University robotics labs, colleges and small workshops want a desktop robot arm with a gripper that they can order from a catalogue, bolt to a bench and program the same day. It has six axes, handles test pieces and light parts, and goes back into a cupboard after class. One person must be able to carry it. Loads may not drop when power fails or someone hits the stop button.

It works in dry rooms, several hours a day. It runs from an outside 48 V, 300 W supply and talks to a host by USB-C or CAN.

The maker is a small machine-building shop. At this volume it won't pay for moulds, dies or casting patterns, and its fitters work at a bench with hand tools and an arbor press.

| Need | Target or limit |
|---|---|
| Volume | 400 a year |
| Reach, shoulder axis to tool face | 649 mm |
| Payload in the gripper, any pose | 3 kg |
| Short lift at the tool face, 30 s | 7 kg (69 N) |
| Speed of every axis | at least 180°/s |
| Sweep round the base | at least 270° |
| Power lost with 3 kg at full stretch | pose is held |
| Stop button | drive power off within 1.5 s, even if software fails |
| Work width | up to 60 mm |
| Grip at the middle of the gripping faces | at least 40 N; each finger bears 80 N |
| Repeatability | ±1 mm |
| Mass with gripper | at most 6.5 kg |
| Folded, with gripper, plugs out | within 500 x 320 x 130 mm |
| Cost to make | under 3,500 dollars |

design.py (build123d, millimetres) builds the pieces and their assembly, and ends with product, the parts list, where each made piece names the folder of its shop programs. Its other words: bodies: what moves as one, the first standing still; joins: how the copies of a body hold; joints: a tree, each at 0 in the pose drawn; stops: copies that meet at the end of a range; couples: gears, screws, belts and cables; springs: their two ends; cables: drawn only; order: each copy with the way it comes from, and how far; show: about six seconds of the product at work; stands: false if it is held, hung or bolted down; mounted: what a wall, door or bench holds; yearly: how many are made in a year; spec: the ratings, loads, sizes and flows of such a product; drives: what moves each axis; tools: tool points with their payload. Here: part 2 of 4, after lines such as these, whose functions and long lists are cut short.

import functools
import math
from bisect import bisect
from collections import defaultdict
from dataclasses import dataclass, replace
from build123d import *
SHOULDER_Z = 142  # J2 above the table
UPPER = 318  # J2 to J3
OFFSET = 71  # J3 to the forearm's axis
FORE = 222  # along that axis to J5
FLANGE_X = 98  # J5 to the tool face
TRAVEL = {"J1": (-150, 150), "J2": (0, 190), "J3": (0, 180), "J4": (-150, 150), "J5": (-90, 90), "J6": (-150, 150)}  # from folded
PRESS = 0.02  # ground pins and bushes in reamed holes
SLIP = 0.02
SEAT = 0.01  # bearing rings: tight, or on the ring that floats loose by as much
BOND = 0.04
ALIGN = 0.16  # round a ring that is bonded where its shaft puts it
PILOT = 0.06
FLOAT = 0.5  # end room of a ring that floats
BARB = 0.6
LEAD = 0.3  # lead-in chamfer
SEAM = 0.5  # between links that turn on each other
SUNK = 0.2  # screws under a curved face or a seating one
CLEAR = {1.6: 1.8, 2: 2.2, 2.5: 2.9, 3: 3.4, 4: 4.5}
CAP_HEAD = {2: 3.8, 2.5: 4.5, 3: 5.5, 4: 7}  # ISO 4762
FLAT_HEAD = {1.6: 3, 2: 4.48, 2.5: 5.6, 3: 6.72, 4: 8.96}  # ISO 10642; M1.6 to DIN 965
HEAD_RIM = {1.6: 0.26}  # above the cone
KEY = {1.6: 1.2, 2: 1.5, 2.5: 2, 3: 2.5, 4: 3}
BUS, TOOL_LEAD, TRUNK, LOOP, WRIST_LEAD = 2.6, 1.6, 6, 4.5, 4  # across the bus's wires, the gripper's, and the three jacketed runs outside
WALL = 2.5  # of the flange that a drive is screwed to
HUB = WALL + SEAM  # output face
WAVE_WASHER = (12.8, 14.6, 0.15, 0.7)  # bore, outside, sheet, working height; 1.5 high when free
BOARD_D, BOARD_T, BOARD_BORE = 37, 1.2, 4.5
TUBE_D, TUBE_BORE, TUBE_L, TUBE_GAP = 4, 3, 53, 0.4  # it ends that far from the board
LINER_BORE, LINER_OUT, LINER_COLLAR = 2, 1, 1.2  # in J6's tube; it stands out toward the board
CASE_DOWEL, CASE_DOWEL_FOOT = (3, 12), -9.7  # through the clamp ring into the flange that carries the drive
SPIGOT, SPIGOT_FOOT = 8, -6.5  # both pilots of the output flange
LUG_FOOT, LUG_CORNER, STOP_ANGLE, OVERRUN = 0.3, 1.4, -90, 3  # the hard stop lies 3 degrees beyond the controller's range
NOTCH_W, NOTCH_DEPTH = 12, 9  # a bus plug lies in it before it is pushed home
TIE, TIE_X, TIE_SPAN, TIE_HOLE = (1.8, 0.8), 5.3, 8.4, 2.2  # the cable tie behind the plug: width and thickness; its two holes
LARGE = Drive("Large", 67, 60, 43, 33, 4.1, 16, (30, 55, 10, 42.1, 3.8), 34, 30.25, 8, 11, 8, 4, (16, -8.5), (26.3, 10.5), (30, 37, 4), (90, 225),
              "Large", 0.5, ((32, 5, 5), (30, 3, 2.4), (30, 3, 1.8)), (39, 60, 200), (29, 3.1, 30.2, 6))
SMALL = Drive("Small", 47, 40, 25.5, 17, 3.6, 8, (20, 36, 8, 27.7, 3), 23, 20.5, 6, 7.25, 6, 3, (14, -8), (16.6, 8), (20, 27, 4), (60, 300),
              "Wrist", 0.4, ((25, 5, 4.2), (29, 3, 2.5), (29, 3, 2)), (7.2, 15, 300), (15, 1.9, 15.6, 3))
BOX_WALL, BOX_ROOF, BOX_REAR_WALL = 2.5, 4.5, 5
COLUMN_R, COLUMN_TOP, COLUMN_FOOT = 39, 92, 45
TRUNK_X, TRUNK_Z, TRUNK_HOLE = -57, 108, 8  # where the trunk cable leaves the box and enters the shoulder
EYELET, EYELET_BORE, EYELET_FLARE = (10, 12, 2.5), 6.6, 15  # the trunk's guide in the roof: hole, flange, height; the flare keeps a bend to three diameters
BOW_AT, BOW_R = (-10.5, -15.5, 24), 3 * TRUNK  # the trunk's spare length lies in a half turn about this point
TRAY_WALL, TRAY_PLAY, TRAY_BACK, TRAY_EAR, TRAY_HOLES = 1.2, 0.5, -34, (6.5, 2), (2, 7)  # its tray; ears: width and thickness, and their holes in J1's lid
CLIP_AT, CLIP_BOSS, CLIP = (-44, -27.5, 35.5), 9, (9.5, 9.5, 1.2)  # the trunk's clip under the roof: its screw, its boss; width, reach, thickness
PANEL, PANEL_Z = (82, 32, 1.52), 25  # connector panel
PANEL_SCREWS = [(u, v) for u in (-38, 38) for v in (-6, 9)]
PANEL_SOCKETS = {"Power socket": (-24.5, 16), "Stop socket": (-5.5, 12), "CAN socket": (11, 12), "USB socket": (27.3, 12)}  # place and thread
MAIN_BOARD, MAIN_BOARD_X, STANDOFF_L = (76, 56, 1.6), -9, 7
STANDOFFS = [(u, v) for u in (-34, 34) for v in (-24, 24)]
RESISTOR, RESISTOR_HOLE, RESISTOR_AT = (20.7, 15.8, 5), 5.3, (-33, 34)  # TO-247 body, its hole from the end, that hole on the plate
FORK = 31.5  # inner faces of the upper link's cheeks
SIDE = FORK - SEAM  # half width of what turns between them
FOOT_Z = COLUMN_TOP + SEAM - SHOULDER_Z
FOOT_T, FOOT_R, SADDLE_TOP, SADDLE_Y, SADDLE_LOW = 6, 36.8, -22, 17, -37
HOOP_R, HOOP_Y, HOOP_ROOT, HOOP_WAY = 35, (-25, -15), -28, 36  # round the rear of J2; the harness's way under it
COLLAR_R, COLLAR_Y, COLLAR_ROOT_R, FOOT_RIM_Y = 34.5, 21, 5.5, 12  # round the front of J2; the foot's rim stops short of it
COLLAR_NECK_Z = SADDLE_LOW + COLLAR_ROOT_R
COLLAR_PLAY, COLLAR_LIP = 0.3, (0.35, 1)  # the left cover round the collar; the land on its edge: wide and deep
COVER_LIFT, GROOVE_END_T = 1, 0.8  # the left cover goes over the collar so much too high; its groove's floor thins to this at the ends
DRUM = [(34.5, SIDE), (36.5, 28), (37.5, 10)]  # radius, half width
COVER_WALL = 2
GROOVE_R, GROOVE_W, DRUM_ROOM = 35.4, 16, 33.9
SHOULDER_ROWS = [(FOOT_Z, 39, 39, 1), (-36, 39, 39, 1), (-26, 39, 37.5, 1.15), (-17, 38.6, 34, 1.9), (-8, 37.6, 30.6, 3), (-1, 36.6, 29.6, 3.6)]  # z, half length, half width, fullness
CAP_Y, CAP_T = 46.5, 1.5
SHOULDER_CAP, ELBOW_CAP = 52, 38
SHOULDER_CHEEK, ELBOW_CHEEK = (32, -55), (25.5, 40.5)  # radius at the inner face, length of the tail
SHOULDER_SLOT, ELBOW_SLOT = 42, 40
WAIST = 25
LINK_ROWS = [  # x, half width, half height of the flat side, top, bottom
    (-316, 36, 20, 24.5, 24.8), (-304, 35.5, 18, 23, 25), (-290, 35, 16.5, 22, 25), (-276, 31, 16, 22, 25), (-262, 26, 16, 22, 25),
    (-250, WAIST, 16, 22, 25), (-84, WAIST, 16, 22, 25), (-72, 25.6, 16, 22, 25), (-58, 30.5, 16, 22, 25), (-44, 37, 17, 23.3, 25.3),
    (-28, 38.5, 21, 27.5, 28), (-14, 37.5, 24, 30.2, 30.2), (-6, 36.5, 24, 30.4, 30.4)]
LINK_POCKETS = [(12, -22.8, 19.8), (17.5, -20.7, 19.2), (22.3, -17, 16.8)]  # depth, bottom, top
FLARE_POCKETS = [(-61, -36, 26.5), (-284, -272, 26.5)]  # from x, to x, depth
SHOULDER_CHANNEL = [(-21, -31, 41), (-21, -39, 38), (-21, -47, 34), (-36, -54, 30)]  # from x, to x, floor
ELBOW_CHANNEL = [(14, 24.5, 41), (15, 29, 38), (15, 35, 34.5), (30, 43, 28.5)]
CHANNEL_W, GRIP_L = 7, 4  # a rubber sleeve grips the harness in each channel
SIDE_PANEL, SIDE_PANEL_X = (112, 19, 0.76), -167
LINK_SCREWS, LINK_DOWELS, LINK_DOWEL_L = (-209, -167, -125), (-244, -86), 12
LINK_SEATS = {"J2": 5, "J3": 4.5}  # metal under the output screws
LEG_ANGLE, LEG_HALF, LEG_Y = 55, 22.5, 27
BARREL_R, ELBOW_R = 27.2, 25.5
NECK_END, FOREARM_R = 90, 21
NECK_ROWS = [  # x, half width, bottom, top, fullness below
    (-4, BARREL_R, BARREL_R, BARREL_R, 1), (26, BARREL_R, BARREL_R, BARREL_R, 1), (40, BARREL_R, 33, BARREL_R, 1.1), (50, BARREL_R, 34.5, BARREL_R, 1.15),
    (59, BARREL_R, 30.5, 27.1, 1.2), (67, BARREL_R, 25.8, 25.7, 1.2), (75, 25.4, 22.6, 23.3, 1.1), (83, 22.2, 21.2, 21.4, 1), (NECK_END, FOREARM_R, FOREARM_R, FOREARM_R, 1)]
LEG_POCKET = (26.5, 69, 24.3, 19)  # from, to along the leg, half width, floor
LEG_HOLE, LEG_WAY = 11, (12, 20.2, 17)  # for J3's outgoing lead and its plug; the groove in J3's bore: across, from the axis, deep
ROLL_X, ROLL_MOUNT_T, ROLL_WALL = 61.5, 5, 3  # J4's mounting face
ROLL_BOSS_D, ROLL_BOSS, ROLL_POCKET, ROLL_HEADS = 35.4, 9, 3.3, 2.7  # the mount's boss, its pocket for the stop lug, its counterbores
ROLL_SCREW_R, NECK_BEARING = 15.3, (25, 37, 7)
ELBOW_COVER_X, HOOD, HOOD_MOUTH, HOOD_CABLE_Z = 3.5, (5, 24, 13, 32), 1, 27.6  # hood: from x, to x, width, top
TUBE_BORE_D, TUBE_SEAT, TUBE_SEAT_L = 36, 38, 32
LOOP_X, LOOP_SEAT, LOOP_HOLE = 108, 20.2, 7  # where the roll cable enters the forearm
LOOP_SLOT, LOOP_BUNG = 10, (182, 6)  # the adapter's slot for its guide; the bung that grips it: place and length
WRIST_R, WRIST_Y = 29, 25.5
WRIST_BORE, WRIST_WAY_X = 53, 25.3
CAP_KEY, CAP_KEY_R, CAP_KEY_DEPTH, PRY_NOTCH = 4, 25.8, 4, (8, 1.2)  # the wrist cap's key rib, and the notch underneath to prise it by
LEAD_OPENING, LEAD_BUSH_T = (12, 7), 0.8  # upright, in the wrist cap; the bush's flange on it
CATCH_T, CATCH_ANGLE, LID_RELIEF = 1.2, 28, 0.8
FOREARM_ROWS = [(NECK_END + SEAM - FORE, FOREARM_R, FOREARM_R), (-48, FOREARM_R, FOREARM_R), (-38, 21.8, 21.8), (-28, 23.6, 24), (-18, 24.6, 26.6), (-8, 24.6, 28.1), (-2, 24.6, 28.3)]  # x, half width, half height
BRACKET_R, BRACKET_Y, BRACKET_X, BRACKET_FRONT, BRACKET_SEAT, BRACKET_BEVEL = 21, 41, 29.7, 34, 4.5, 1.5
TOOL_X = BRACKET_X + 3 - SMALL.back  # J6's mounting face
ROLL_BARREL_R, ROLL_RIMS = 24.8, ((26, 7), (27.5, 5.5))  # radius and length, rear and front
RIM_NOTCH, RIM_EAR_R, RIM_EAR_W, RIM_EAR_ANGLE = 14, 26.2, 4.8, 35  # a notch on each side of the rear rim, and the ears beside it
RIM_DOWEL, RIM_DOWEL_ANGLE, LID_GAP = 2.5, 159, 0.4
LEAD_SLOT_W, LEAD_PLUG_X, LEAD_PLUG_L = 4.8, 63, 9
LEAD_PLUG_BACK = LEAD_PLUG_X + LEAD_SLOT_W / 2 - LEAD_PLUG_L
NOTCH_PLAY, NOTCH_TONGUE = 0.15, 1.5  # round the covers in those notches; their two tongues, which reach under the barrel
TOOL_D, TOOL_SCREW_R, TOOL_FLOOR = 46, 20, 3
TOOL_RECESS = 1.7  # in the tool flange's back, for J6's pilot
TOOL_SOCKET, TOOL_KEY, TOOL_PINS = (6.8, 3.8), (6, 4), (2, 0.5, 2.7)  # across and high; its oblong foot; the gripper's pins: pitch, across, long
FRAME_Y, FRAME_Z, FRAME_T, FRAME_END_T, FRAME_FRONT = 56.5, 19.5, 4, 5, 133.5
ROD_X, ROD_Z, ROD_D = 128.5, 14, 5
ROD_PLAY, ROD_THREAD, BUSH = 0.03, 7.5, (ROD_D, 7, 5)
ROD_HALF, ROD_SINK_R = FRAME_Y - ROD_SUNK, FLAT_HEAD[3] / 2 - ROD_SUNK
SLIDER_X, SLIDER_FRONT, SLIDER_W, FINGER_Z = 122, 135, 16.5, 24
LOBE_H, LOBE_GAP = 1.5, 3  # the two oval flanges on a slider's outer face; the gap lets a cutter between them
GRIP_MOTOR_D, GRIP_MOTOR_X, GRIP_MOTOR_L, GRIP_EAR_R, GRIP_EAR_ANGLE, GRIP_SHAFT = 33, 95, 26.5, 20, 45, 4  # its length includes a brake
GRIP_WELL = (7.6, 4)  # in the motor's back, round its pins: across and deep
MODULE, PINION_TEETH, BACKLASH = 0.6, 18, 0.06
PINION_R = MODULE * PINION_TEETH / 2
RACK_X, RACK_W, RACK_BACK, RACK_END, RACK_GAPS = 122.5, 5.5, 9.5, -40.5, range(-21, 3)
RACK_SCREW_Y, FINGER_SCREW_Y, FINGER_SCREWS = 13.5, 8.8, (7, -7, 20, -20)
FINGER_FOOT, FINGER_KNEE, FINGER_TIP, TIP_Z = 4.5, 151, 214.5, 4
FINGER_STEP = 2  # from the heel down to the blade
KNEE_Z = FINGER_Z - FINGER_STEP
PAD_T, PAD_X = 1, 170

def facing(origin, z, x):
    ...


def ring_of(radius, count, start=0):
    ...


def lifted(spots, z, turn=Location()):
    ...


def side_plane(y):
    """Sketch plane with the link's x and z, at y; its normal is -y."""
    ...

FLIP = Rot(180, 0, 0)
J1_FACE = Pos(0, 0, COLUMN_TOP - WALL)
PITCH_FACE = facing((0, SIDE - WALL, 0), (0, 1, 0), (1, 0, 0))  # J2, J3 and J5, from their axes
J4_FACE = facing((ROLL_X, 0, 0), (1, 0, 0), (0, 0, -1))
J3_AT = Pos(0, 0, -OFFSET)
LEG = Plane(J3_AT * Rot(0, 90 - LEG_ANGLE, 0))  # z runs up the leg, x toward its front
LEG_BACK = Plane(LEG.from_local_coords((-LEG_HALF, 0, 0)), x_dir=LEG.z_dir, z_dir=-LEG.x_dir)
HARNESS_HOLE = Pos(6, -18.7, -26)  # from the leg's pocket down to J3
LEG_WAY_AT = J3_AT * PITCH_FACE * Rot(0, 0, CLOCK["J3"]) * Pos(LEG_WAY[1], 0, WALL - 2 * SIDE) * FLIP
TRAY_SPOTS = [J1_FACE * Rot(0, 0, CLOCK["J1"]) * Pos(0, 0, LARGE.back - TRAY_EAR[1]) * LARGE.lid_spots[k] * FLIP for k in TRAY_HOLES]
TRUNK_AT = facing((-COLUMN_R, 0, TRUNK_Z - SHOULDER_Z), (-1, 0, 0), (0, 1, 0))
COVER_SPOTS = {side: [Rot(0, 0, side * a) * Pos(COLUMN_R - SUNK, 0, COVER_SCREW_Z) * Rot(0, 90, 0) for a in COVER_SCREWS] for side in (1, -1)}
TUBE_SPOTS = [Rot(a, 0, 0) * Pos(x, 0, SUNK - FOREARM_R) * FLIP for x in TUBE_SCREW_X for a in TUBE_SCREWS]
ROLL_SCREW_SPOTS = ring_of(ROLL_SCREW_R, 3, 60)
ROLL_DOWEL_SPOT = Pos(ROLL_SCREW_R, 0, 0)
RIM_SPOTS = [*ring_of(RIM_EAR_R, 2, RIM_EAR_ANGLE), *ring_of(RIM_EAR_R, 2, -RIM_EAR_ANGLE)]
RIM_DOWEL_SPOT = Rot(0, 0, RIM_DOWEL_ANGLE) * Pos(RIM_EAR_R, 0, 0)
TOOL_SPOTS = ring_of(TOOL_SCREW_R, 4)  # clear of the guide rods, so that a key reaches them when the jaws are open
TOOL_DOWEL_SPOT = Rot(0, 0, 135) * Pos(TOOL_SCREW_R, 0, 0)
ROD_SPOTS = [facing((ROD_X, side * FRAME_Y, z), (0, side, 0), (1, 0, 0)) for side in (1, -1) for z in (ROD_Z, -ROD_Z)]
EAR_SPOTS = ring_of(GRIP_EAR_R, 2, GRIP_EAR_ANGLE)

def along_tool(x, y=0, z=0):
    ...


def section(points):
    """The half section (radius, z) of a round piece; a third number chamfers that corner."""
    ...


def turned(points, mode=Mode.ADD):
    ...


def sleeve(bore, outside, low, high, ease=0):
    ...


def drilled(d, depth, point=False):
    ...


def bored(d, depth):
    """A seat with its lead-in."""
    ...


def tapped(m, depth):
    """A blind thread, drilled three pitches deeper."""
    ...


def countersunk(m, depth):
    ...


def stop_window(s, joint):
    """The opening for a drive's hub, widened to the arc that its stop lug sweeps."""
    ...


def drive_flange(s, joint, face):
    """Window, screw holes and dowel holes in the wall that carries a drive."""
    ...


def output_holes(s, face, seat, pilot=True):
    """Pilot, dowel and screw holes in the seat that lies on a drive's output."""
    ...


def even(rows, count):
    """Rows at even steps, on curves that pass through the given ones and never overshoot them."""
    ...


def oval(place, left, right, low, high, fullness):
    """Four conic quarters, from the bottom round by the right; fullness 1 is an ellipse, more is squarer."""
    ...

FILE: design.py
def make_trunk_tray():
    """Hangs under J1's lid; the trunk's spare length rolls in it, clear of the main board."""
    x, y, z = BOW_AT
    room, floor, top = BOW_R + TRUNK / 2 + TRAY_PLAY, z - TRUNK / 2, COLUMN_TOP - WALL + LARGE.back
    with BuildPart() as tray:
        with BuildSketch(Plane((x, y, floor - TRAY_WALL))):
            Circle(room + TRAY_WALL)
            Rectangle(x - TRAY_BACK, 2 * (room + TRAY_WALL), align=(Align.MAX, Align.CENTER))
        extrude(amount=top - floor + TRAY_WALL)
        with BuildSketch(Plane.XY.offset(top)):
            for spot in TRAY_SPOTS:
                SlotArc(Edge.make_line((spot.position.X, spot.position.Y), (x, y)), TRAY_EAR[0])
        extrude(amount=-TRAY_EAR[1])
        with BuildSketch(Plane((x, y, floor))):
            Circle(room)
            with Locations((0, room)):  # open toward the guide and the clip
                Rectangle(-TRAY_BACK, 3 * room, align=(Align.MAX, Align.MAX))
        extrude(amount=top - floor, mode=Mode.SUBTRACT)
        fillet(tray.edges().filter_by(Axis.Y).sort_by_distance((TRAY_BACK, y, floor))[0], TRAY_WALL / 2)
        with Locations(TRAY_SPOTS):
            countersunk(1.6, TRAY_EAR[1])
    return tray.part


def make_connector_panel():
    with BuildPart() as panel:
        with BuildSketch():
            RectangleRounded(*PANEL[:2], 3.3)
            with Locations(PANEL_SCREWS):
                Circle(CLEAR[2.5] / 2, mode=Mode.SUBTRACT)
            for x, thread in PANEL_SOCKETS.values():
                with Locations((x, 0)):
                    Circle(thread / 2 + 0.1, mode=Mode.SUBTRACT)  # GX12 and GX16 panel holes
        extrude(amount=PANEL[2])
    return panel.part


def make_main_board():
    with BuildPart() as board:
        with BuildSketch():
            RectangleRounded(*MAIN_BOARD[:2], 3)
            with Locations(STANDOFFS):
                Circle(1.6, mode=Mode.SUBTRACT)
        extrude(amount=MAIN_BOARD[2])
    return board.part


# ---- Shoulder
def make_shoulder_bracket():
    """Stands on J1's output and carries the J2 drive at both ends: by its face, in a collar whose neck takes the torque, and in a hoop 48 behind it, which takes the sideways moments."""
    foot_top, face = FOOT_Z + FOOT_T, SIDE - WALL
    root = math.sqrt((COLLAR_R + COLLAR_ROOT_R) ** 2 - COLLAR_NECK_Z ** 2)
    with BuildPart() as bracket:
        sleeve(0, 2 * FOOT_R, FOOT_Z, SADDLE_TOP)
        with Locations(PITCH_FACE):
            sleeve(0, 2 * HOOP_R, *(y - face for y in HOOP_Y))
        with BuildSketch(Plane.XY.offset(foot_top)) as pocket:
            Circle(FOOT_R - 3)
            with Locations((0, (HOOP_Y[1] + SADDLE_Y) / 2)):
                Rectangle(80, SADDLE_Y - HOOP_Y[1], mode=Mode.INTERSECT)
            fillet(pocket.vertices(), 10)
        extrude(amount=30, mode=Mode.SUBTRACT)
        with BuildSketch(side_plane(HOOP_Y[1])) as rear:
            with Locations((0, HOOP_ROOT)):
                Rectangle(80, 20, align=(Align.CENTER, Align.MIN))
            Circle(HOOP_R, mode=Mode.SUBTRACT)
            fillet([v for v in rear.vertices().group_by(Axis.Y)[0] if abs(v.X) < HOOP_R], 3.3)
            with Locations((0, foot_top)):
                RectangleRounded(HOOP_WAY, 30, 5, align=(Align.CENTER, Align.MIN))
        extrude(amount=FOOT_R, mode=Mode.SUBTRACT)
        for y, z, align in ((HOOP_Y[1], HOOP_ROOT, Align.MIN), (FOOT_RIM_Y, SADDLE_LOW, Align.MIN), (-face, SADDLE_LOW, Align.MAX)):
            with Locations((0, y, z)):
                Box(80, 60, 20, align=(Align.CENTER, align, Align.MIN), mode=Mode.SUBTRACT)  # keeps the rim off the roots of hoop and collar; room for the cheeks
        with BuildSketch(side_plane(SIDE)):  # the collar on its neck
            Circle(COLLAR_R)
            Polygon((0, 0), (-root, COLLAR_NECK_Z), (-root, SADDLE_LOW), (root, SADDLE_LOW), (root, COLLAR_NECK_Z), align=None)
            with Locations([(side * root, COLLAR_NECK_Z) for side in (1, -1)]):
                Circle(COLLAR_ROOT_R, mode=Mode.SUBTRACT)
        extrude(amount=SIDE - COLLAR_Y)
        with BuildSketch(Plane.XY.offset(FOOT_Z)):  # keeps the neck within the foot's round
            Circle(FOOT_R + 10)
            Circle(FOOT_R, mode=Mode.SUBTRACT)
        extrude(amount=COLLAR_NECK_Z - FOOT_Z, mode=Mode.SUBTRACT)
        with Locations(PITCH_FACE):
            drilled(LARGE.od + PILOT, 70)
        drive_flange(LARGE, "J2", PITCH_FACE)
        output_holes(LARGE, Pos(0, 0, -SHOULDER_Z) * J1_FACE, FOOT_T)
        with Locations(TRUNK_AT):
            drilled(TRUNK_HOLE, 7)
        with Locations([at * Pos(0, 0, FOOT_R + SUNK - COLUMN_R) for spots in COVER_SPOTS.values() for at in spots]):
            tapped(2, 4.6)
    return bracket.part


@functools.cache
def shoulder_body(inset):
    """The shoulder's outer shape, or with an inset the room inside it."""
    rows = even([(z - (inset and k == 0), a - inset, b - inset, full) for k, (z, a, b, full) in enumerate(SHOULDER_ROWS)], 12)
    drum = [(r - inset, y) for r, y in DRUM] if not inset else [(34, SIDE - 1.6), (34.5, 26), (35.5, 10), (DRUM_ROOM, 9.5)]
    with BuildPart() as body:
        add(Solid.make_loft([oval(lambda u, v: (u, v, z), a, a, b, b, [full] * 4) for z, a, b, full in rows]))
        with Locations(Rot(90, 0, 0)):
            turned([(0, -drum[0][1]), *((r, -y) for r, y in drum), *drum[::-1], (0, drum[0][1])])
        with BuildSketch(Plane.XZ) as sweep:  # swept by the cheeks
            Polygon((-50, 45), (-50, -26 - inset), (0, -35 - inset), (50, -32 - inset), (50, 45), align=None)
            fillet(sweep.vertices().sort_by(Axis.Y)[0], 34)
        for side in (1, -1):
            extrude(Pos(0, side * (SIDE - 0.8 * inset), 0) * sweep.sketch, 15, dir=(0, side, 0), mode=Mode.SUBTRACT)
    return body.part


def shoulder_cover(reach):
    """The half toward +y; the bracket's saddle reaches so far into it."""
    with BuildPart() as cover:
        add(shoulder_body(0))
        add(shoulder_body(COVER_WALL), mode=Mode.SUBTRACT)
        split(bisect_by=side_plane(0.05), keep=Keep.BOTTOM)
        with BuildSketch(Plane.XZ):
            Circle(42)
            Circle(GROOVE_R, mode=Mode.SUBTRACT)
            Rectangle(90, 45, align=(Align.CENTER, Align.MAX), mode=Mode.SUBTRACT)
        extrude(amount=GROOVE_W / 2, both=True, mode=Mode.SUBTRACT)
        with Locations(PITCH_FACE * Pos(0, 0, HUB)):
            drilled(LARGE.od + 1.2, 4)  # for the bracket's flange or the drive's lid
        with Locations((0, 0, SADDLE_LOW + 0.3)):
            drilled(2 * FOOT_R + 0.6, 20)
        with BuildSketch(Plane.XY.offset(SADDLE_LOW)):
            Circle(FOOT_R + 0.3)
            Rectangle(80, 2 * reach + 0.6, mode=Mode.INTERSECT)
        extrude(amount=SADDLE_TOP - SADDLE_LOW + 0.3, mode=Mode.SUBTRACT)
        with Locations(TRUNK_AT * Pos(0, 0, 1)):
            drilled(TRUNK_HOLE + 0.3, 5)
        with Locations(COVER_SPOTS[1]):
            countersunk(2, 3)
    return cover.part


def make_left_shoulder_cover():
    with BuildPart() as cover:
        add(shoulder_cover(SIDE))
        with Locations(PITCH_FACE * Pos(0, 0, WALL)):  # for the bracket's collar
            drilled(2 * (COLLAR_R + COLLAR_PLAY), SIDE - SADDLE_Y)
            drilled(2 * (COLLAR_R + COLLAR_PLAY + COLLAR_LIP[0]), COLLAR_LIP[1])
        with BuildSketch(side_plane(1)):  # the groove's floor is all this cover's
            Circle(GROOVE_R)
            Circle(DRUM_ROOM, mode=Mode.SUBTRACT)
            with Locations((0, 0.1)):
                Rectangle(90, 45, align=(Align.CENTER, Align.MIN), mode=Mode.INTERSECT)
        extrude(amount=1 + GROOVE_W / 2 - 0.1)
        with Locations(Pos(0, 0, -COVER_LIFT) * Rot(90, 0, 0)):
            Cylinder(GROOVE_R - GROOVE_END_T, 2 * SADDLE_Y, mode=Mode.SUBTRACT)
    return cover.part


def make_right_shoulder_cover():
    with BuildPart() as cover:
        add(mirror(shoulder_cover(SIDE - WALL), Plane.XZ, mode=Mode.PRIVATE))
        with Locations(facing((0, 0, 0), (0, 1, 0), (1, 0, 0))):
            drilled(2 * GROOVE_R, 0.3 - HOOP_Y[0])  # it slides over the bracket's hoop
    return cover.part


# ---- Upper link
def link_section(x, w, flat, top, low):
    spans = [[(-2, -low), (w - 13, -low)], [(w - 13, -low), (w - 8, -low), (w, -flat - 3), (w, -flat)], [(w, -flat), (w, flat)],
             [(w, flat), (w, flat + 3), (w - 4, top), (w - 10, top)], [(w - 10, top), (-2, top)], [(-2, top), (-2, -low)]]
    return Wire([Edge.make_bezier(*((x, *p) for p in span)) for span in spans])


def cheek(x, cap, radius, tail):
    """A cone from the cap's rim to a teardrop at the fork's inner face."""
    rim, way, past = cap / 2 + 0.7, math.copysign(1, tail), 1 + 1 / (CAP_Y - FORK)
    radius, tail = rim + (radius - rim) * past, rim + (abs(tail) - rim) * past
    foot = oval(lambda u, v: (x + way * u, FORK - 1, v), radius, tail, radius, radius, (0.55, 0.55, 1, 1))
    return Solid.make_loft([foot, oval(lambda u, v: (x + way * u, CAP_Y, v), rim, rim, rim, rim, [1] * 4)], ruled=True)

@functools.cache
def link_shell():
    """The left half, hollow, before it is told from the right one."""
    with BuildPart() as half:
        add(Solid.make_loft([link_section(*row) for row in even(LINK_ROWS, 40)]))
        add(cheek(0, SHOULDER_CAP, *SHOULDER_CHEEK))
        add(cheek(-UPPER, ELBOW_CAP, *ELBOW_CHEEK))
        with BuildSketch():  # the forks
            with Locations((50 - SHOULDER_SLOT, 0), (ELBOW_SLOT - UPPER - 50, 0)):
                RectangleRounded(100, 2 * FORK, 10)
        extrude(amount=50, both=True, mode=Mode.SUBTRACT)
        with BuildSketch(Plane(Pos(-UPPER, 0, OFFSET) * LEG.location)):  # room for the folded leg
            RectangleRounded(2 * LEG_HALF + 11, 2 * LEG_Y + 3, 7)
        extrude(amount=80, mode=Mode.SUBTRACT)
        with BuildSketch(Plane(Rot(0, -TRAVEL["J2"][1] - OVERRUN, 0))):  # room for the shoulder at the end of J2's swing
            Circle(COLUMN_R + 0.6)
            Rectangle(100, 40, mode=Mode.INTERSECT)
        extrude(amount=-60, mode=Mode.SUBTRACT)
        split(bisect_by=Plane.XZ, keep=Keep.BOTTOM)  # parted on its middle plane so that a mill reaches the hollow
        for depth, low, high in LINK_POCKETS:
            with BuildSketch(Plane.XZ):
                with Locations((-UPPER / 2, (low + high) / 2)):
                    Rectangle(UPPER - 50, high - low)
                with Locations([(x, 0) for x in LINK_SCREWS + LINK_DOWELS]):
                    Circle(5.5, mode=Mode.SUBTRACT)
            extrude(amount=-depth, mode=Mode.SUBTRACT)
        for start, end, depth in FLARE_POCKETS:
            with BuildSketch(Plane.XZ):
                with Locations(((start + end) / 2, 0)):
                    RectangleRounded(end - start, 30, 5)
            extrude(amount=-depth, mode=Mode.SUBTRACT)
        with BuildSketch(side_plane(WAIST + 1)):
            with Locations((SIDE_PANEL_X, 0)):
                SlotOverall(SIDE_PANEL[0] + 0.4, SIDE_PANEL[1] + 0.4)
        extrude(amount=1 + SIDE_PANEL[2], mode=Mode.SUBTRACT)
        for x, cap in ((0, SHOULDER_CAP), (-UPPER, ELBOW_CAP)):
            with Locations(facing((x, CAP_Y, 0), (0, 1, 0), (1, 0, 0))):
                drilled(cap + 0.1, CAP_T)
    return half.part


def make_driven_link_half():
    with BuildPart() as half:
        add(link_shell())
        for joint, s, x, cap in (("J2", LARGE, 0, SHOULDER_CAP), ("J3", SMALL, -UPPER, ELBOW_CAP)):
            with Locations(facing((x, CAP_Y, 0), (0, 1, 0), (1, 0, 0))):
                drilled(cap - 3, CAP_Y - FORK - LINK_SEATS[joint])
            output_holes(s, Pos(x, 0, 0) * PITCH_FACE, LINK_SEATS[joint])
        with Locations([facing((x, 0, 0), (0, -1, 0), (1, 0, 0)) for x in LINK_SCREWS]):
            tapped(4, 10)
        with Locations([facing((x, 0, 0), (0, -1, 0), (1, 0, 0)) for x in LINK_DOWELS]):
            drilled(4 - PRESS, 8, point=True)
    return half.part


def make_idle_link_half():
    with BuildPart() as half:
        add(mirror(link_shell(), Plane.XZ, mode=Mode.PRIVATE))
        for s, x, cap, channel in ((LARGE, 0, SHOULDER_CAP, SHOULDER_CHANNEL), (SMALL, -UPPER, ELBOW_CAP, ELBOW_CHANNEL)):
            with Locations(facing((x, -CAP_Y, 0), (0, -1, 0), (1, 0, 0))):
                drilled(cap - 3, CAP_Y - FORK - 5.5)
                drilled(s.support[1] - 2.4, CAP_Y - FORK)
            with Locations(facing((x, -FORK, 0), (0, 1, 0), (1, 0, 0))):
                bored(s.support[1] + ALIGN, SEAM + s.support[2])
            for start, end, floor in channel:  # the harness's way round the bearing
                with BuildSketch(Plane.XZ):
                    with Locations((x + (start + end) / 2, 0)):
                        SlotOverall(abs(end - start), CHANNEL_W)
                extrude(amount=floor, mode=Mode.SUBTRACT)
        with Locations([facing((x, -WAIST, 0), (0, -1, 0), (1, 0, 0)) for x in LINK_SCREWS]):
            drilled(7.6, WAIST - 8)
            drilled(CLEAR[4], WAIST)
        with Locations([facing((x, 0, 0), (0, 1, 0), (1, 0, 0)) for x in LINK_DOWELS]):
            drilled(4 + SLIP, 8, point=True)
    return half.part


def make_side_panel():
    with BuildPart() as panel:
        with BuildSketch():
            SlotOverall(*SIDE_PANEL[:2])
        extrude(amount=SIDE_PANEL[2])
    return panel.part


def joint_cap(d):
    with BuildPart() as cap:
        turned([(0, -CAP_T), (d / 2, -CAP_T), (d / 2, 0, LEAD), (0, 0)])
    return cap.part


def make_shoulder_cap(): return joint_cap(SHOULDER_CAP)
def make_elbow_cap(): return joint_cap(ELBOW_CAP)


# ---- Elbow
def leg_pocket(inset):
    start, end, half_width, _ = LEG_POCKET
    with BuildSketch(LEG_BACK) as pocket:
        with Locations(((start + end) / 2, 0)):
            RectangleRounded(end - start - 2 * inset, 2 * (half_width - inset), 7 - inset)
    return pocket.sketch


def make_elbow_housing():
    wall = ROLL_X + ROLL_BOSS
    with BuildPart() as housing:
        with BuildSketch(LEG) as leg:
            with Locations((-5, 0)):
                Rectangle(2 * LEG_HALF + 10, 2 * LEG_Y)
            fillet(leg.vertices().group_by(Axis.X)[-1], 6)
        extrude(amount=130)
        split(bisect_by=Plane.XY, keep=Keep.BOTTOM)
        add(Solid.make_loft([oval(lambda u, v: (x, u, v), w, w, low, high, (full, 1, 1, full)) for x, w, low, high, full in even(NECK_ROWS, 22)]))
        split(bisect_by=LEG_BACK, keep=Keep.BOTTOM)
        with BuildPart():  # collars that rise from the leg to the cheeks
            with Locations(J3_AT * Rot(90, 0, 0)):
                turned([(0, -SIDE), (27, -SIDE), (33, 1 - LEG_Y), (33, LEG_Y - 1), (27, SIDE), (0, SIDE)])
            with Locations(LEG.location):
                Box(2 * LEG_HALF, 80, 40, align=(Align.CENTER, Align.CENTER, Align.MIN), mode=Mode.INTERSECT)
        with Locations(J3_AT * Rot(90, 0, 0)):
            sleeve(0, 2 * ELBOW_R, -SIDE, SIDE)
            with Locations((0, 0, SIDE)):
                bored(SMALL.od + PILOT, 2 * SIDE - WALL)
        drive_flange(SMALL, "J3", J3_AT * PITCH_FACE)
        extrude(leg_pocket(0), -LEG_HALF - LEG_POCKET[3], mode=Mode.SUBTRACT)
        with Locations(facing((0, 0, 0), (-1, 0, 0), (0, 0, 1))):
            drilled(SMALL.od + PILOT, ROLL_X + ROLL_MOUNT_T + 0.3)
            drilled(ROLL_BOSS_D + 0.6, wall)
        with Locations(facing((NECK_END, 0, 0), (1, 0, 0), (0, 0, 1))):
            bored(NECK_BEARING[1] + SEAT, NECK_BEARING[2] + FLOAT)
            drilled(NECK_BEARING[1] - 1.4, NECK_END - wall - ROLL_WALL)
            drilled(NECK_BEARING[0] + 0.6, NECK_END - wall)
        for spots, d in ((ROLL_SCREW_SPOTS, CLEAR[2.5]), ([ROLL_DOWEL_SPOT], 3 + SLIP)):
            with Locations([J4_FACE * at for at in lifted(spots, ROLL_BOSS + ROLL_WALL)]):
                drilled(d, ROLL_WALL)
        with Locations(LEG_WAY_AT):
            drilled(LEG_WAY[0], LEG_WAY[2])
        with Locations(HARNESS_HOLE):
            drilled(LEG_HOLE, 26)
    return housing.part


def make_elbow_cover():
    start, end, width, top = HOOD
    with BuildPart() as cover:
        with Locations(along_tool(ELBOW_COVER_X)):
            sleeve(0, 2 * BARREL_R, 0, 50)
        fillet(cover.edges().group_by(Axis.X)[0], 3.5)
        with BuildSketch(Plane.XZ) as hood:
            Polygon((start, 22), (end, 22), (end, top), (start + 2.5, top), align=None)
            fillet(hood.vertices().group_by(Axis.Y)[-1].sort_by(Axis.X)[0], 2)
        extrude(amount=width / 2, both=True)
        split(bisect_by=LEG_BACK.offset(0.1), keep=Keep.TOP)
        with BuildPart():  # the tongue that closes the leg's pocket
            tongue = leg_pocket(0.25).moved(Pos(LEG_BACK.z_dir * 0.2))
            extrude(tongue, -1.8)
            extrude(tongue, 3, dir=(1, 0, 0), mode=Mode.INTERSECT)
        with Locations(J4_FACE * Pos(0, 0, SMALL.back) * FLIP):
            drilled(SMALL.od + 0.6, 60)
        with BuildSketch(Plane.XZ):
            Polygon((start + 2.2, 20), (end - 6, 20), (end - 6, top - 1.4), (start + 4, top - 1.4), align=None)
        extrude(amount=width / 2 - 2.5, both=True, mode=Mode.SUBTRACT)
        with Locations(along_tool(end, 0, HOOD_CABLE_Z)):
            drilled(6, 8)
            Box(width - 4, 6, HOOD_MOUTH, align=(Align.CENTER, Align.CENTER, Align.MAX), mode=Mode.SUBTRACT)
        with Locations(along_tool(end + 25, 0, HOOD_CABLE_Z)):
            drilled(5.2, 25)  # the cable's bed
        with Locations(facing((10.5, -BARREL_R - 1, 0), (0, -1, 0), (1, 0, 0))):
            drilled(5.5, 6)  # service opening
        with Locations([J4_FACE * at for at in lifted(SMALL.lid_spots[1::2], ELBOW_COVER_X - ROLL_X, FLIP)]):
            countersunk(1.6, 2)
    return cover.part


def make_roll_mount():
    """Brings J4's screws in to a circle that a driver reaches through the neck, and holds J4's stop."""
    bore = NECK_BEARING[0] / 2 + 0.3
    with BuildPart() as mount:
        turned([(bore, 0), (SMALL.od / 2, 0, LEAD), (SMALL.od / 2, ROLL_MOUNT_T, LEAD), (ROLL_BOSS_D / 2, ROLL_MOUNT_T), (ROLL_BOSS_D / 2, ROLL_BOSS, LEAD), (bore, ROLL_BOSS, LEAD)])
        extrude(stop_window(SMALL, "J4"), ROLL_POCKET, dir=(0, 0, 1), mode=Mode.SUBTRACT)
        with Locations(lifted(SMALL.mount_spots, ROLL_MOUNT_T)):
            drilled(CAP_HEAD[2.5] + 0.3, ROLL_HEADS)
            drilled(CLEAR[2.5], ROLL_MOUNT_T)
        with Locations(lifted(SMALL.key_spots, ROLL_MOUNT_T)):
            drilled(CASE_DOWEL[0] + SLIP, ROLL_MOUNT_T)
        for spots, d in ((ROLL_SCREW_SPOTS, 2.5), ([ROLL_DOWEL_SPOT], 3 - PRESS)):
            with Locations(lifted(spots, ROLL_BOSS)):
                drilled(d, ROLL_BOSS - ROLL_POCKET)
    return mount.part


def make_forearm_adapter():
    neck = NECK_END - ROLL_X
    end, journal = neck + SEAM + TUBE_SEAT_L, (NECK_BEARING[0] + SEAT) / 2
    with BuildPart() as adapter:
        turned([((SPIGOT + SLIP) / 2, HUB), (journal - 0.2, HUB, LEAD), (journal - 0.2, neck - 8), (journal, neck - 7.5), (journal, neck), (journal + 1.5, neck), (journal + 1.5, neck + SEAM),
                ((TUBE_SEAT - BOND) / 2, neck + SEAM), ((TUBE_SEAT - BOND) / 2, end, LEAD), (14.5, end, LEAD), (14.5, neck + 3), (10.4, neck + 3), (10.4, HUB + 4), ((SPIGOT + SLIP) / 2, HUB + 4)])
        output_holes(SMALL, Location(), 4, pilot=False)
        with Locations([J4_FACE.inverse() * at for at in TUBE_SPOTS]):
            drilled(2.5, 7)
        with Locations((0, 0, LOOP_X - ROLL_X - LOOP_SLOT / 2)):
            Box(TUBE_SEAT, LOOP_SLOT, TUBE_SEAT_L, align=(Align.MAX, Align.CENTER, Align.MIN), mode=Mode.SUBTRACT)
    return adapter.part


# ---- Forearm and wrist
def make_forearm():
    root = NECK_END + SEAM - FORE
    with BuildPart() as forearm:
        add(Solid.make_loft([oval(lambda u, v: (x, u, v), w, w, h, h, [1] * 4) for x, w, h in even(FOREARM_ROWS, 22)]))
        with Locations(Rot(-90, 0, 0)):
            turned([(0, -WRIST_Y), (WRIST_R, -WRIST_Y), (WRIST_R, WRIST_Y), (SMALL.od / 2 + 0.8, SIDE), (0, SIDE)])
        with Locations(facing((0, -WRIST_Y, 0), (0, -1, 0), (1, 0, 0))):
            bored(WRIST_BORE, WRIST_Y + 20)
            drilled(SMALL.od + PILOT, WRIST_Y + SIDE - WALL)
        drive_flange(SMALL, "J5", PITCH_FACE)
        with Locations(facing((root, 0, 0), (-1, 0, 0), (0, 0, 1))):
            bored(TUBE_SEAT, TUBE_SEAT_L)
            drilled(TUBE_BORE_D, -root - 10)
        with Locations(facing((-WRIST_WAY_X, -WRIST_Y, 0), (0, -1, 0), (1, 0, 0))):
            drilled(5, 12)  # the harness's way to J5
        with Locations(facing((CAP_KEY_R, -WRIST_Y, 0), (0, -1, 0), (1, 0, 0))):
            drilled(CAP_KEY, CAP_KEY_DEPTH)
        with Locations([Pos(-FORE, 0, 0) * at for at in TUBE_SPOTS]):
            countersunk(2.5, 3)
        with Locations((LOOP_X - FORE, 0, LOOP_SEAT + 2)):
            drilled(11, 2)
            drilled(LOOP_HOLE, 7)
    return forearm.part


def make_wrist_cap():
    with BuildPart() as cap:
        spigot, room = WRIST_BORE / 2 - 0.15, SMALL.od / 2 + 0.4
        turned([(0, SIDE), (SMALL.od / 2 - 0.3, SIDE), (WRIST_R, WRIST_Y), (spigot, WRIST_Y), (spigot, WRIST_Y - 3, 0.5), (room + 0.8, WRIST_Y - 3), (room + 0.8, WRIST_Y + 1),
                (room - 0.6, WRIST_Y + 2.6), (room - 2, SIDE - 1.6), (0, SIDE - 1.6)])
        with BuildSketch(Plane.XY.offset(SIDE)):
            SlotOverall(*LEAD_OPENING, rotation=90)
        extrude(amount=-2, mode=Mode.SUBTRACT)
        with Locations((CAP_KEY_R, 0, WRIST_Y)):
            sleeve(0, CAP_KEY - 0.3, -3, 0, LEAD)
        with Locations((0, -spigot, WRIST_Y)):
            Box(PRY_NOTCH[0], 4, PRY_NOTCH[1], align=(Align.CENTER, Align.MAX, Align.MIN), mode=Mode.SUBTRACT)
        with Locations((-WRIST_WAY_X, 0, WRIST_Y)):
            drilled(5, 4)
        with Locations(lifted(ring_of(spigot, 4, 45), WRIST_Y)):
            Box(10, 14, 4, align=(Align.CENTER, Align.CENTER, Align.MAX), mode=Mode.SUBTRACT)  # room for the catches
        case, edge = SMALL.od / 2, WALL - SIDE - SMALL.case_back - SMALL.band
        inner, outer = case + 0.05, case + 0.05 + CATCH_T
        catch = [(inner, WRIST_Y + 2.6), (outer + 0.5, WRIST_Y + 1.5), (outer + 0.5, WRIST_Y), (outer, WRIST_Y - 4), (outer, edge - 3.5), (inner + 0.3, edge - 3.5), (case - BARB, edge - 1.1), (case - BARB, edge + 0.05 - BARB), (inner, edge + 0.1)]
        with Locations(ring_of(0, 4, 45 - CATCH_ANGLE / 2)):  # they hook behind the band of J5's case, and let go when the seam is prised
            add(Solid.revolve(section(catch), CATCH_ANGLE, Axis.Z))
    return cap.part


def eared_rim():
    """The outline that the roll barrel's rear rim shares with the wrist bracket."""
    radius = ROLL_RIMS[0][0]
    with BuildSketch() as rim:
        Circle(radius)
        with PolarLocations(0, 2):
            SlotArc(Edge.make_circle(RIM_EAR_R, start_angle=-RIM_EAR_ANGLE, end_angle=RIM_EAR_ANGLE), RIM_EAR_W)
        fillet([v for v in rim.vertices() if math.hypot(v.X, v.Y) < radius + 0.01], 3.3)
    return rim.sketch


def make_wrist_bracket():
    with BuildPart() as bracket:
        with BuildSketch(side_plane(FORK)):
            Circle(BRACKET_R)
            Rectangle(BRACKET_FRONT, 2 * BRACKET_R, align=(Align.MIN, Align.CENTER))
        extrude(amount=FORK - BRACKET_Y)
        chamfer(bracket.edges().group_by(Axis.X)[-1].sort_by(Axis.Y)[-1], BRACKET_BEVEL)
        with BuildSketch(Plane.YZ.offset(BRACKET_X)) as plate:
            add(eared_rim())
            Rectangle(FORK, 2 * BRACKET_R, align=(Align.MIN, Align.CENTER))
            fillet([v for v in plate.vertices() if 5 < v.X < BRACKET_R], 10)
        extrude(amount=BRACKET_FRONT - BRACKET_X)
        with Locations(facing((0, BRACKET_Y, 0), (0, 1, 0), (1, 0, 0))):
            drilled(ELBOW_CAP + 0.1, CAP_T)
            drilled(ELBOW_CAP - 3, BRACKET_Y - FORK - BRACKET_SEAT)
        output_holes(SMALL, PITCH_FACE, BRACKET_SEAT)
        with Locations(along_tool(BRACKET_FRONT)):
            bored(SMALL.od + PILOT, BRACKET_FRONT - TOOL_X - SMALL.back + LID_GAP)  # J6's lid is the pilot
            for spots, d in ((RIM_SPOTS, CLEAR[2.5]), ([RIM_DOWEL_SPOT], RIM_DOWEL - PRESS)):
                with Locations(spots):
                    drilled(d, BRACKET_FRONT - BRACKET_X)
    return bracket.part


def make_roll_barrel():
    """Stands on the wrist bracket and carries the J6 drive by its face."""
    (_, rear_length), (front, front_length) = ROLL_RIMS
    start, bore = BRACKET_FRONT - TOOL_X, (SMALL.od + PILOT) / 2
    with BuildPart() as barrel:
        with BuildSketch(Plane.XY.offset(start)):
            add(eared_rim())
        extrude(amount=rear_length)
        turned([(0, start), (ROLL_BARREL_R, start), (ROLL_BARREL_R, WALL - front_length), (front, WALL - front_length), (front, WALL, 0.5), (0, WALL)])
        with Locations(Pos(0, 0, start) * FLIP):
            bored(2 * bore, -start)
            Box(3 * front, RIM_NOTCH, 2 * rear_length, mode=Mode.SUBTRACT)
        drive_flange(SMALL, "J6", Location())
        for spots, d in ((RIM_SPOTS, 2.5), ([RIM_DOWEL_SPOT], RIM_DOWEL + SLIP)):
            with Locations(lifted(spots, start, FLIP)):
                drilled(d, rear_length)
        with BuildSketch(Plane.YZ):  # for the wrist lead
            with Locations((0, start)):
                SlotCenterToCenter(2 * (LEAD_PLUG_X - BRACKET_FRONT), LEAD_SLOT_W, rotation=90)
        extrude(amount=30, mode=Mode.SUBTRACT)
    return barrel.part


def notch_cover(tail):
    """Closes a notch of the barrel's rim over J6's board, bedded in silicone; the tail closes the slot over the lead's wires."""
    start, case, length = BRACKET_FRONT - TOOL_X, SMALL.od / 2, ROLL_RIMS[0][1]
    leaves = [(RIM_NOTCH, length)] + [(LEAD_SLOT_W, LEAD_PLUG_BACK - BRACKET_FRONT)] * tail
    with BuildPart() as cover:
        for width, reach in leaves:
            with BuildSketch(Plane.XY.offset(start + NOTCH_PLAY)):
                Circle(ROLL_BARREL_R)
                Circle(case, mode=Mode.SUBTRACT)
                Rectangle(SMALL.od, width - 2 * NOTCH_PLAY, align=(Align.MIN, Align.CENTER), mode=Mode.INTERSECT)
            extrude(amount=reach - NOTCH_PLAY)
        with BuildSketch(Plane.XY.offset(SMALL.case_back + NOTCH_PLAY)):
            Circle(case)
            Circle(case - NOTCH_TONGUE, mode=Mode.SUBTRACT)
            Rectangle(SMALL.od, NOTCH_W - 2 * NOTCH_PLAY, align=(Align.MIN, Align.CENTER), mode=Mode.INTERSECT)
            Rectangle(2 * SMALL.od, NOTCH_W - 2 * (NOTCH_PLAY + NOTCH_TONGUE), mode=Mode.SUBTRACT)
        extrude(amount=NOTCH_DEPTH - 2 * NOTCH_PLAY)
    return cover.part


def make_notch_cover(): return notch_cover(tail=False)
def make_lead_cover(): return notch_cover(tail=True)


def make_tool_flange():
    face, floor = FLANGE_X - TOOL_X, HUB + TOOL_FLOOR
    with BuildPart() as flange:
        turned([(0, floor), (0, HUB + TOOL_RECESS), ((SPIGOT + SLIP) / 2, HUB + TOOL_RECESS), ((SPIGOT + SLIP) / 2, HUB, LEAD), (TOOL_D / 2, HUB, LEAD), (TOOL_D / 2, face, LEAD),
                ((GRIP_MOTOR_D + PILOT) / 2, face, LEAD), ((GRIP_MOTOR_D + PILOT) / 2, floor)])
        with BuildSketch(Plane.XY.offset(floor)):  # locates and clocks the tool socket
            SlotOverall(*TOOL_KEY)
        extrude(amount=-TOOL_FLOOR, mode=Mode.SUBTRACT)
        with Locations(lifted(SMALL.screw_spots, floor)):
            countersunk(3, TOOL_FLOOR)
        with Locations(lifted(SMALL.dowel_spots, floor)):
            drilled(3 + SLIP, TOOL_FLOOR)
        for spots, d in ((TOOL_SPOTS, 3), ([TOOL_DOWEL_SPOT], 3 - PRESS)):
            with Locations(lifted(spots, face)):
                drilled(d, face - HUB)
    return flange.part


# ---- Gripper
def make_gripper_frame():
    with BuildPart() as frame:
        with BuildSketch(Plane.YZ.offset(FLANGE_X)) as back:
            Rectangle(2 * FRAME_Y, 2 * FRAME_Z)
            Circle(TOOL_D / 2 + 1.5)
            fillet([v for v in back.vertices() if 5 < abs(v.X) < TOOL_D / 2], 12)
        extrude(amount=FRAME_T)
        for y in (FRAME_Y, FRAME_END_T - FRAME_Y):
            with BuildSketch(side_plane(y)) as end:
                with Locations((FLANGE_X, 0)):
                    Rectangle(FRAME_FRONT - FLANGE_X, 2 * FRAME_Z, align=(Align.MIN, Align.CENTER))
                fillet(end.vertices().group_by(Axis.X)[-1], 4)
            extrude(amount=FRAME_END_T)
        with Locations(along_tool(FLANGE_X + FRAME_T)):
            bored(GRIP_MOTOR_D + PILOT, FRAME_T)
            for spots, d in ((TOOL_SPOTS, CLEAR[3]), ([TOOL_DOWEL_SPOT], 3 + SLIP), (EAR_SPOTS, 3)):
                with Locations(spots):
                    drilled(d, FRAME_T)
        with Locations(ROD_SPOTS):
            countersunk(3, FRAME_END_T)
            drilled(ROD_D, FRAME_END_T)  # H7
    return frame.part


def make_guide_rod():
    """The bores in the frame carry it. A screw seats in each end, steel on steel, and its head only keeps the rod from sliding out."""
    with BuildPart() as rod:
        sleeve(0, ROD_D - ROD_PLAY, -ROD_HALF, ROD_HALF, LEAD)
        with Locations(Pos(0, 0, ROD_HALF), Pos(0, 0, -ROD_HALF) * FLIP):
            tapped(3, ROD_THREAD)
            turned([(0, 0), (ROD_SINK_R, 0), (0, -ROD_SINK_R)], Mode.SUBTRACT)
    return rod.part


def make_slider():
    seat = RACK_X + RACK_W
    with BuildPart() as slider:
        with BuildSketch(side_plane(SLIDER_W)) as outline:
            with Locations((SLIDER_X, 0)):
                Rectangle(SLIDER_FRONT - SLIDER_X, 2 * FINGER_Z, align=(Align.MIN, Align.CENTER))
            fillet(outline.vertices().group_by(Axis.X)[0], 5)
            Polygon((SLIDER_X, -RACK_BACK - 0.2), (seat + 0.3, -RACK_BACK - 0.2), (seat + 0.3, 4.5), (seat, 4.5), (seat, RACK_BACK), (SLIDER_X, RACK_BACK), align=None, mode=Mode.SUBTRACT)  # for racks and pinion
        extrude(amount=SLIDER_W - 0.3)
        with BuildSketch(side_plane(SLIDER_W)):
            with Locations((ROD_X, 0)):
                Rectangle(FINGER_Z, 3 * FINGER_Z)
                with GridLocations(0, FINGER_Z + LOBE_GAP / 2, 1, 2):
                    SlotOverall(FINGER_Z - LOBE_GAP / 2, SLIDER_FRONT - SLIDER_X, rotation=90, mode=Mode.SUBTRACT)
        extrude(amount=LOBE_H, mode=Mode.SUBTRACT)
        for x, z, d, depth in ((ROD_X, ROD_Z, BUSH[1] - PRESS, SLIDER_W), (ROD_X - 0.5, 20.8, 3.5, 4), (ROD_X + 2.1, 4.6, 3.1, LOBE_H)):  # bush seats and the flanges' holes
            with Locations([facing((x, SLIDER_W, side * z), (0, 1, 0), (1, 0, 0)) for side in (1, -1)]):
                drilled(d, depth, point=LOBE_H < depth < SLIDER_W)
        with Locations([along_tool(SLIDER_FRONT, FINGER_SCREW_Y, z) for z in FINGER_SCREWS[1:]]):
            drilled(2.5, SLIDER_FRONT - SLIDER_X)
        with Locations(along_tool(SLIDER_FRONT, FINGER_SCREW_Y, FINGER_SCREWS[0])):
            drilled(CLEAR[2.5], SLIDER_FRONT - seat)
        with Locations(along_tool(SLIDER_FRONT, RACK_SCREW_Y, FINGER_SCREWS[0])):
            drilled(CAP_HEAD[2] + 0.3, 3)
            drilled(CLEAR[2], SLIDER_FRONT - seat)
    return slider.part


def rack_blank():
    with BuildPart() as blank:
        with BuildSketch(Plane.YZ.offset(RACK_X)):
            Polygon((RACK_END, PINION_R - MODULE), (SLIDER_W, PINION_R - MODULE), (SLIDER_W, RACK_BACK), (RACK_END, RACK_BACK), align=None)
        extrude(amount=RACK_W)
        for y, m in ((RACK_SCREW_Y, 2), (FINGER_SCREW_Y, 2.5)):
            with Locations(along_tool(RACK_X + RACK_W, y, FINGER_SCREWS[0])):
                drilled(m, RACK_W)
    return blank.part


def make_rack():
    slope, pitch = math.tan(math.radians(20)), math.pi * MODULE
    gap = pitch / 4 + BACKLASH / 2
    tip, root = PINION_R - MODULE, PINION_R + 1.25 * MODULE
    with BuildPart() as rack:
        add(rack_blank())
        with BuildSketch(Plane.YZ.offset(RACK_X)):
            with Locations([(k * pitch, 0) for k in RACK_GAPS]):
                Polygon((-gap - MODULE * slope, tip), (gap + MODULE * slope, tip), (gap - 1.25 * MODULE * slope, root), (1.25 * MODULE * slope - gap, root), align=None)
        extrude(amount=RACK_W, mode=Mode.SUBTRACT)
    return rack.part


def make_pinion():
    base, tip, root = PINION_R * math.cos(math.radians(20)), PINION_R + MODULE, PINION_R - 1.25 * MODULE
    unwound = lambda r: math.tan(math.acos(base / r)) - math.acos(base / r)
    half = lambda r: (math.pi * MODULE / 2 - BACKLASH) / (2 * PINION_R) + unwound(PINION_R) - unwound(max(r, base))
    flank = lambda side, radii: [(r * math.cos(half(r)), side * r * math.sin(half(r))) for r in radii]
    radii = [base + (tip - base) * k / 4 for k in range(5)]
    with BuildSketch() as tooth:
        with BuildLine():
            for side in (1, -1):
                Spline(flank(side, radii))
            Line(flank(1, [tip])[0], flank(-1, [tip])[0])
            Polyline(*flank(1, [base, root - 0.2]), *flank(-1, [root - 0.2, base]))
        make_face()
    with BuildPart() as pinion:
        with BuildSketch():
            Circle(root)
            with PolarLocations(0, PINION_TEETH):
                add(tooth.sketch)
            RegularPolygon((GRIP_SHAFT + BOND) / 2, 6, major_radius=False, mode=Mode.SUBTRACT)
        extrude(amount=RACK_W - 0.5)
    return pinion.part

def make_finger():
    foot, blade = SLIDER_FRONT + FINGER_FOOT, PAD_T + 2.6
    mirrored = lambda *upper: [(x, -z) for x, z in upper] + [*reversed(upper)]
    with BuildPart() as finger:
        with BuildSketch(side_plane(PAD_T)) as outline:
            Polygon(*mirrored((SLIDER_FRONT, FINGER_Z), (FINGER_KNEE - FINGER_STEP, FINGER_Z), (FINGER_KNEE, KNEE_Z), (FINGER_TIP, TIP_Z)), align=None)
            fillet(outline.vertices().group_by(Axis.X)[-1], 2)
        extrude(amount=PAD_T - blade - 1.2)
        with BuildSketch(side_plane(blade)):  # leaves a rim along the edges
            Polygon(*mirrored((foot, FINGER_Z - 1.8), (FINGER_KNEE - FINGER_STEP - 0.8, FINGER_Z - 1.8), (FINGER_KNEE - 0.8, KNEE_Z - 1.8), (FINGER_TIP - 4, TIP_Z - 0.6)), align=None)
        extrude(amount=-2, mode=Mode.SUBTRACT)
        with BuildSketch() as heel:
            Polygon((SLIDER_FRONT, PAD_T), (foot + 4, PAD_T), (foot + 4, blade), (foot, blade), (foot, SLIDER_W), (SLIDER_FRONT, SLIDER_W), align=None)
            fillet(heel.vertices().sort_by_distance((foot, blade))[0], 2.8)
        extrude(amount=FINGER_Z, both=True)
        with BuildSketch():  # the rib
            Polygon((foot, PAD_T), (FINGER_TIP - 2, PAD_T), (FINGER_TIP - 2, blade + 1.4), (foot, SLIDER_W), align=None)
        extrude(amount=1.7, both=True)
        with Locations([along_tool(foot, FINGER_SCREW_Y, z) for z in FINGER_SCREWS]):
            drilled(CAP_HEAD[2.5] + 0.4, 2)
            drilled(CLEAR[2.5], FINGER_FOOT)
    return finger.part


def make_finger_pad():
    heel = TIP_Z + (KNEE_Z - TIP_Z) * (FINGER_TIP - PAD_X) / (FINGER_TIP - FINGER_KNEE) - 0.5
    with BuildPart() as pad:
        with BuildSketch() as outline:
            Polygon((0, -heel), (FINGER_TIP - PAD_X + 1.5, 0.4 - TIP_Z), (FINGER_TIP - PAD_X + 1.5, TIP_Z - 0.4), (0, heel), align=None)
            fillet(outline.vertices(), 2)
        extrude(amount=PAD_T)
    return pad.part


def make_gripper_motor_case():
    ears = FLANGE_X + FRAME_T - GRIP_MOTOR_X
    with BuildPart() as case:
        sleeve(0, GRIP_MOTOR_D, 0, GRIP_MOTOR_L, 0.5)
        with BuildSketch(Plane.XY.offset(ears)):
            SlotOverall(2 * GRIP_EAR_R + 9, 12, rotation=GRIP_EAR_ANGLE)
            with Locations(EAR_SPOTS):
                Circle(CLEAR[3] / 2, mode=Mode.SUBTRACT)
        extrude(amount=2)
        with Locations((0, 0, GRIP_MOTOR_L)):
            drilled(8.06, 5)
        with Locations(FLIP):
            bored(*GRIP_WELL)
        with GridLocations(TOOL_PINS[0], TOOL_PINS[0], 2, 2):  # a 2 x 2 pin header, 2 mm pitch
            sleeve(0, TOOL_PINS[1], GRIP_WELL[1] - TOOL_PINS[2], GRIP_WELL[1])
    return case.part


def make_gripper_motor_shaft():
    shoulder = RACK_X + 0.25 - GRIP_MOTOR_X
    with BuildPart() as shaft:
        sleeve(0, 8, GRIP_MOTOR_L - 5, shoulder)
        with BuildSketch(Plane.XY.offset(shoulder)):
            RegularPolygon(GRIP_SHAFT / 2, 6, major_radius=False)
        extrude(amount=RACK_W - 0.5)
    return shaft.part


# ---- Standard parts
@functools.cache
def screw(kind, m, length):
    """Cap, countersunk, pan or set screw, from the face that bears (countersunk and set: from the top)."""
    tip, r, rim = [(m / 2, -length, 0.1 * m), (0, -length)], m / 2, HEAD_RIM.get(m, 0)
    head = {"cap": lambda: [(0, m), (CAP_HEAD[m] / 2, m, 0.08 * m), (CAP_HEAD[m] / 2, 0), (r, 0)],
            "flat": lambda: [(0, 0), (FLAT_HEAD[m] / 2, 0), *[(FLAT_HEAD[m] / 2, -rim)] * bool(rim), (r, r - FLAT_HEAD[m] / 2 - rim)],
            "pan": lambda: [(0, 0.8 * m), (m, 0.8 * m, 0.35 * m), (m, 0), (r, 0)],
            "set": lambda: [(0, 0), (r, 0)]}[kind]()
    with BuildPart() as part:
        turned(head + tip)
        with BuildSketch(Plane.XY.offset(head[0][1])):
            RegularPolygon(KEY[m] / 2 * {"cap": 1, "flat": 0.8, "pan": 1, "set": 0.6}[kind], 6, major_radius=False)
        extrude(amount=-0.45 * m, mode=Mode.SUBTRACT)
    return part.part


def round_part(bore, outside, length, ease=0):
    """A dowel, bush or magnet, standing on z = 0."""
    with BuildPart() as part:
        sleeve(bore, outside, 0, length, ease)
    return part.part


def ball_ring(size, outer):
    """A ring of a sealed ball bearing."""
    bore, outside, width = size
    parting, groove = bore + 0.32 * (outside - bore), 0.06 * (outside - bore)
    race = lambda r: [(r, width / 2 + 2 * groove), (r - groove, width / 2 + groove), (r - groove, width / 2 - groove), (r, width / 2 - 2 * groove)]
    with BuildPart() as ring:
        if outer:
            turned([(parting / 2 + 0.05, 0), (outside / 2, 0, LEAD), (outside / 2, width, LEAD), (parting / 2 + 0.05, width), *race(parting / 2 + 0.05)])
        else:
            turned([(bore / 2, 0, 0.25), (parting / 2, 0), *race(parting / 2)[::-1], (parting / 2, width), (bore / 2, width, 0.25)])
    return ring.part


def o_ring(bore):
    with BuildPart() as ring:
        Torus(bore / 2 + 0.5, 0.5)
    return ring.part


def make_wave_washer():
    bore, outside, sheet, height = WAVE_WASHER
    rise, turns = (height - sheet) / 2, [math.radians(10 * k) for k in range(36)]
    rims = [Edge.make_spline([(d / 2 * math.cos(a), d / 2 * math.sin(a), rise + rise * math.cos(3 * a)) for a in turns], periodic=True) for d in (bore, outside)]
    with BuildPart() as washer:
        extrude(Face.make_surface_from_curves(*rims), sheet, dir=(0, 0, 1))
    return washer.part


def cable_bush(bore, hole, flange, height, wall):
    """A rubber bush; its flange bears on z = 0 and its barb springs out behind the wall."""
    with BuildPart() as bush:
        turned([(bore / 2, height), (bore / 2 + 0.7, height), (flange / 2, 0.3 * height), (flange / 2, 0), (hole / 2, 0), (hole / 2, -wall), (hole / 2 + BARB, -wall),
                (hole / 2 - 0.2, -wall - 1.4), (bore / 2, -wall - 1.4)])
    return bush.part


def cable_guide(bore, hole, flange, height, wall):
    """A nylon snap bushing, through which a cable slides; slits let its barbs spring."""
    with BuildPart() as guide:
        add(cable_bush(bore, hole, flange, height, wall))
        with Locations(Rot(0, 0, 45), Rot(0, 0, -45)):
            Box(flange, 1, wall + 2, align=(Align.CENTER, Align.CENTER, Align.MAX), mode=Mode.SUBTRACT)
    return guide.part


def make_lead_bush():
    """An oblong slit grommet; its hole in the cap lets a bus plug through."""
    length, width = LEAD_OPENING
    with BuildPart() as bush:
        for over, low, high in ((BARB, -2.6, -1.6), (0, -1.6, 0), (BARB, 0, LEAD_BUSH_T)):
            with BuildSketch(Plane.XY.offset(low)):
                SlotOverall(length + 2 * over, width + 2 * over, rotation=90)
                Circle(WRIST_LEAD / 2, mode=Mode.SUBTRACT)
            extrude(amount=high - low)
    return bush.part


def make_tube_liner():
    """Its collar is shut in between the tube's end and the tool socket."""
    length = TUBE_L + LINER_OUT
    with BuildPart() as liner:
        sleeve(LINER_BORE, TUBE_BORE + BOND, 0, length)
        sleeve(LINER_BORE, TUBE_D - 0.2, length, length + LINER_COLLAR)
    return liner.part


def make_tool_socket():
    """Stands on the tool flange's floor. The gripper's pins enter it for the last 2.2, after the pilot and the dowel have lined them up."""
    (across, height), (pitch, pin, length) = TOOL_SOCKET, TOOL_PINS
    with BuildPart() as socket:
        turned([(0, 0), (across / 2, 0), (across / 2, height, 0.5), (0, height)])
        with BuildSketch():
            SlotOverall(*(size - BOND for size in TOOL_KEY))
        extrude(amount=TOOL_RECESS - TOOL_FLOOR)
        with Locations((0, 0, height)), GridLocations(pitch, pitch, 2, 2):
            bored(pin, length)
    return socket.part


def make_cable_tie():
    """Runs through the stub board's two holes and over the harness; the board's back lies on z = 0."""
    width, thick = TIE
    with BuildPart() as tie:
        with BuildSketch(Plane.YZ):
            with Locations((0, (BOARD_T + BUS) / 2)):
                RectangleRounded(TIE_SPAN + thick, BOARD_T + BUS + 2 * thick, thick)
                Rectangle(TIE_SPAN - thick, BOARD_T + BUS, mode=Mode.SUBTRACT)
        extrude(amount=width / 2, both=True)
        with Locations((0, TIE_SPAN / 2, BOARD_T + BUS / 2 + thick)):
            Box(3, 3, BUS)  # its head
    return tie.part


def make_trunk_guide():
    """A flanged eyelet whose bore flares both ways; the flange bears on z = 0."""
    hole, flange, height = EYELET
    with BuildPart() as guide:
        turned([(0, height), (hole / 2, height), (flange / 2, 0.3 * height), (flange / 2, 0), ((hole - BOND) / 2, 0), ((hole - BOND) / 2, -BOX_ROOF, LEAD), (0, -BOX_ROOF)])
        with BuildSketch(Plane.XZ.shift_origin((0, 0, (height - BOX_ROOF) / 2))):
            Rectangle(hole / 2, BOX_ROOF + height, align=(Align.MIN, Align.CENTER))
            with Locations((EYELET_BORE / 2 + EYELET_FLARE, 0)):
                Circle(EYELET_FLARE, mode=Mode.SUBTRACT)
        revolve(axis=Axis.Z, mode=Mode.SUBTRACT)
    return guide.part


def make_trunk_clip():
    """A P-clip from its screw hole; its tabs lie under z = 0, and the cable runs along x."""
    width, reach, t = CLIP
    centre = (-reach, -t - TRUNK / 2)
    with BuildPart() as clip:
        with BuildSketch(Plane.YZ):
            with Locations((-reach, 0)):
                Rectangle(reach + width / 2, 2 * t, align=(Align.MIN, Align.MAX))
            with Locations(centre):
                Circle(TRUNK / 2 + t)
                Circle(TRUNK / 2, mode=Mode.SUBTRACT)
        extrude(amount=width / 2, both=True)
        drilled(CLEAR[3], 2 * t)
    return clip.part


def make_braking_resistor():
    """From its screw hole; the leads leave toward +x."""
    length, width, height = RESISTOR
    with BuildPart() as resistor:
        with Locations((length / 2 - RESISTOR_HOLE, 0, height / 2)):
            Box(length, width, height)
            with Locations([(length / 2 + 1.5, y, 0) for y in (-5.08, 5.08)]):
                Box(3, 1.4, 0.6)
        with Locations((0, 0, height)):
            drilled(3.6, height)
    return resistor.part


def make_standoff():
    with BuildPart() as standoff:
        turned([(1.5, 0), (3.245, 0, 0.44), (3.245, STANDOFF_L, 0.44), (1.5, STANDOFF_L)])
        with BuildSketch():
            RegularPolygon(2.75, 6, major_radius=False, rotation=30)
        extrude(amount=STANDOFF_L, mode=Mode.INTERSECT)
    return standoff.part
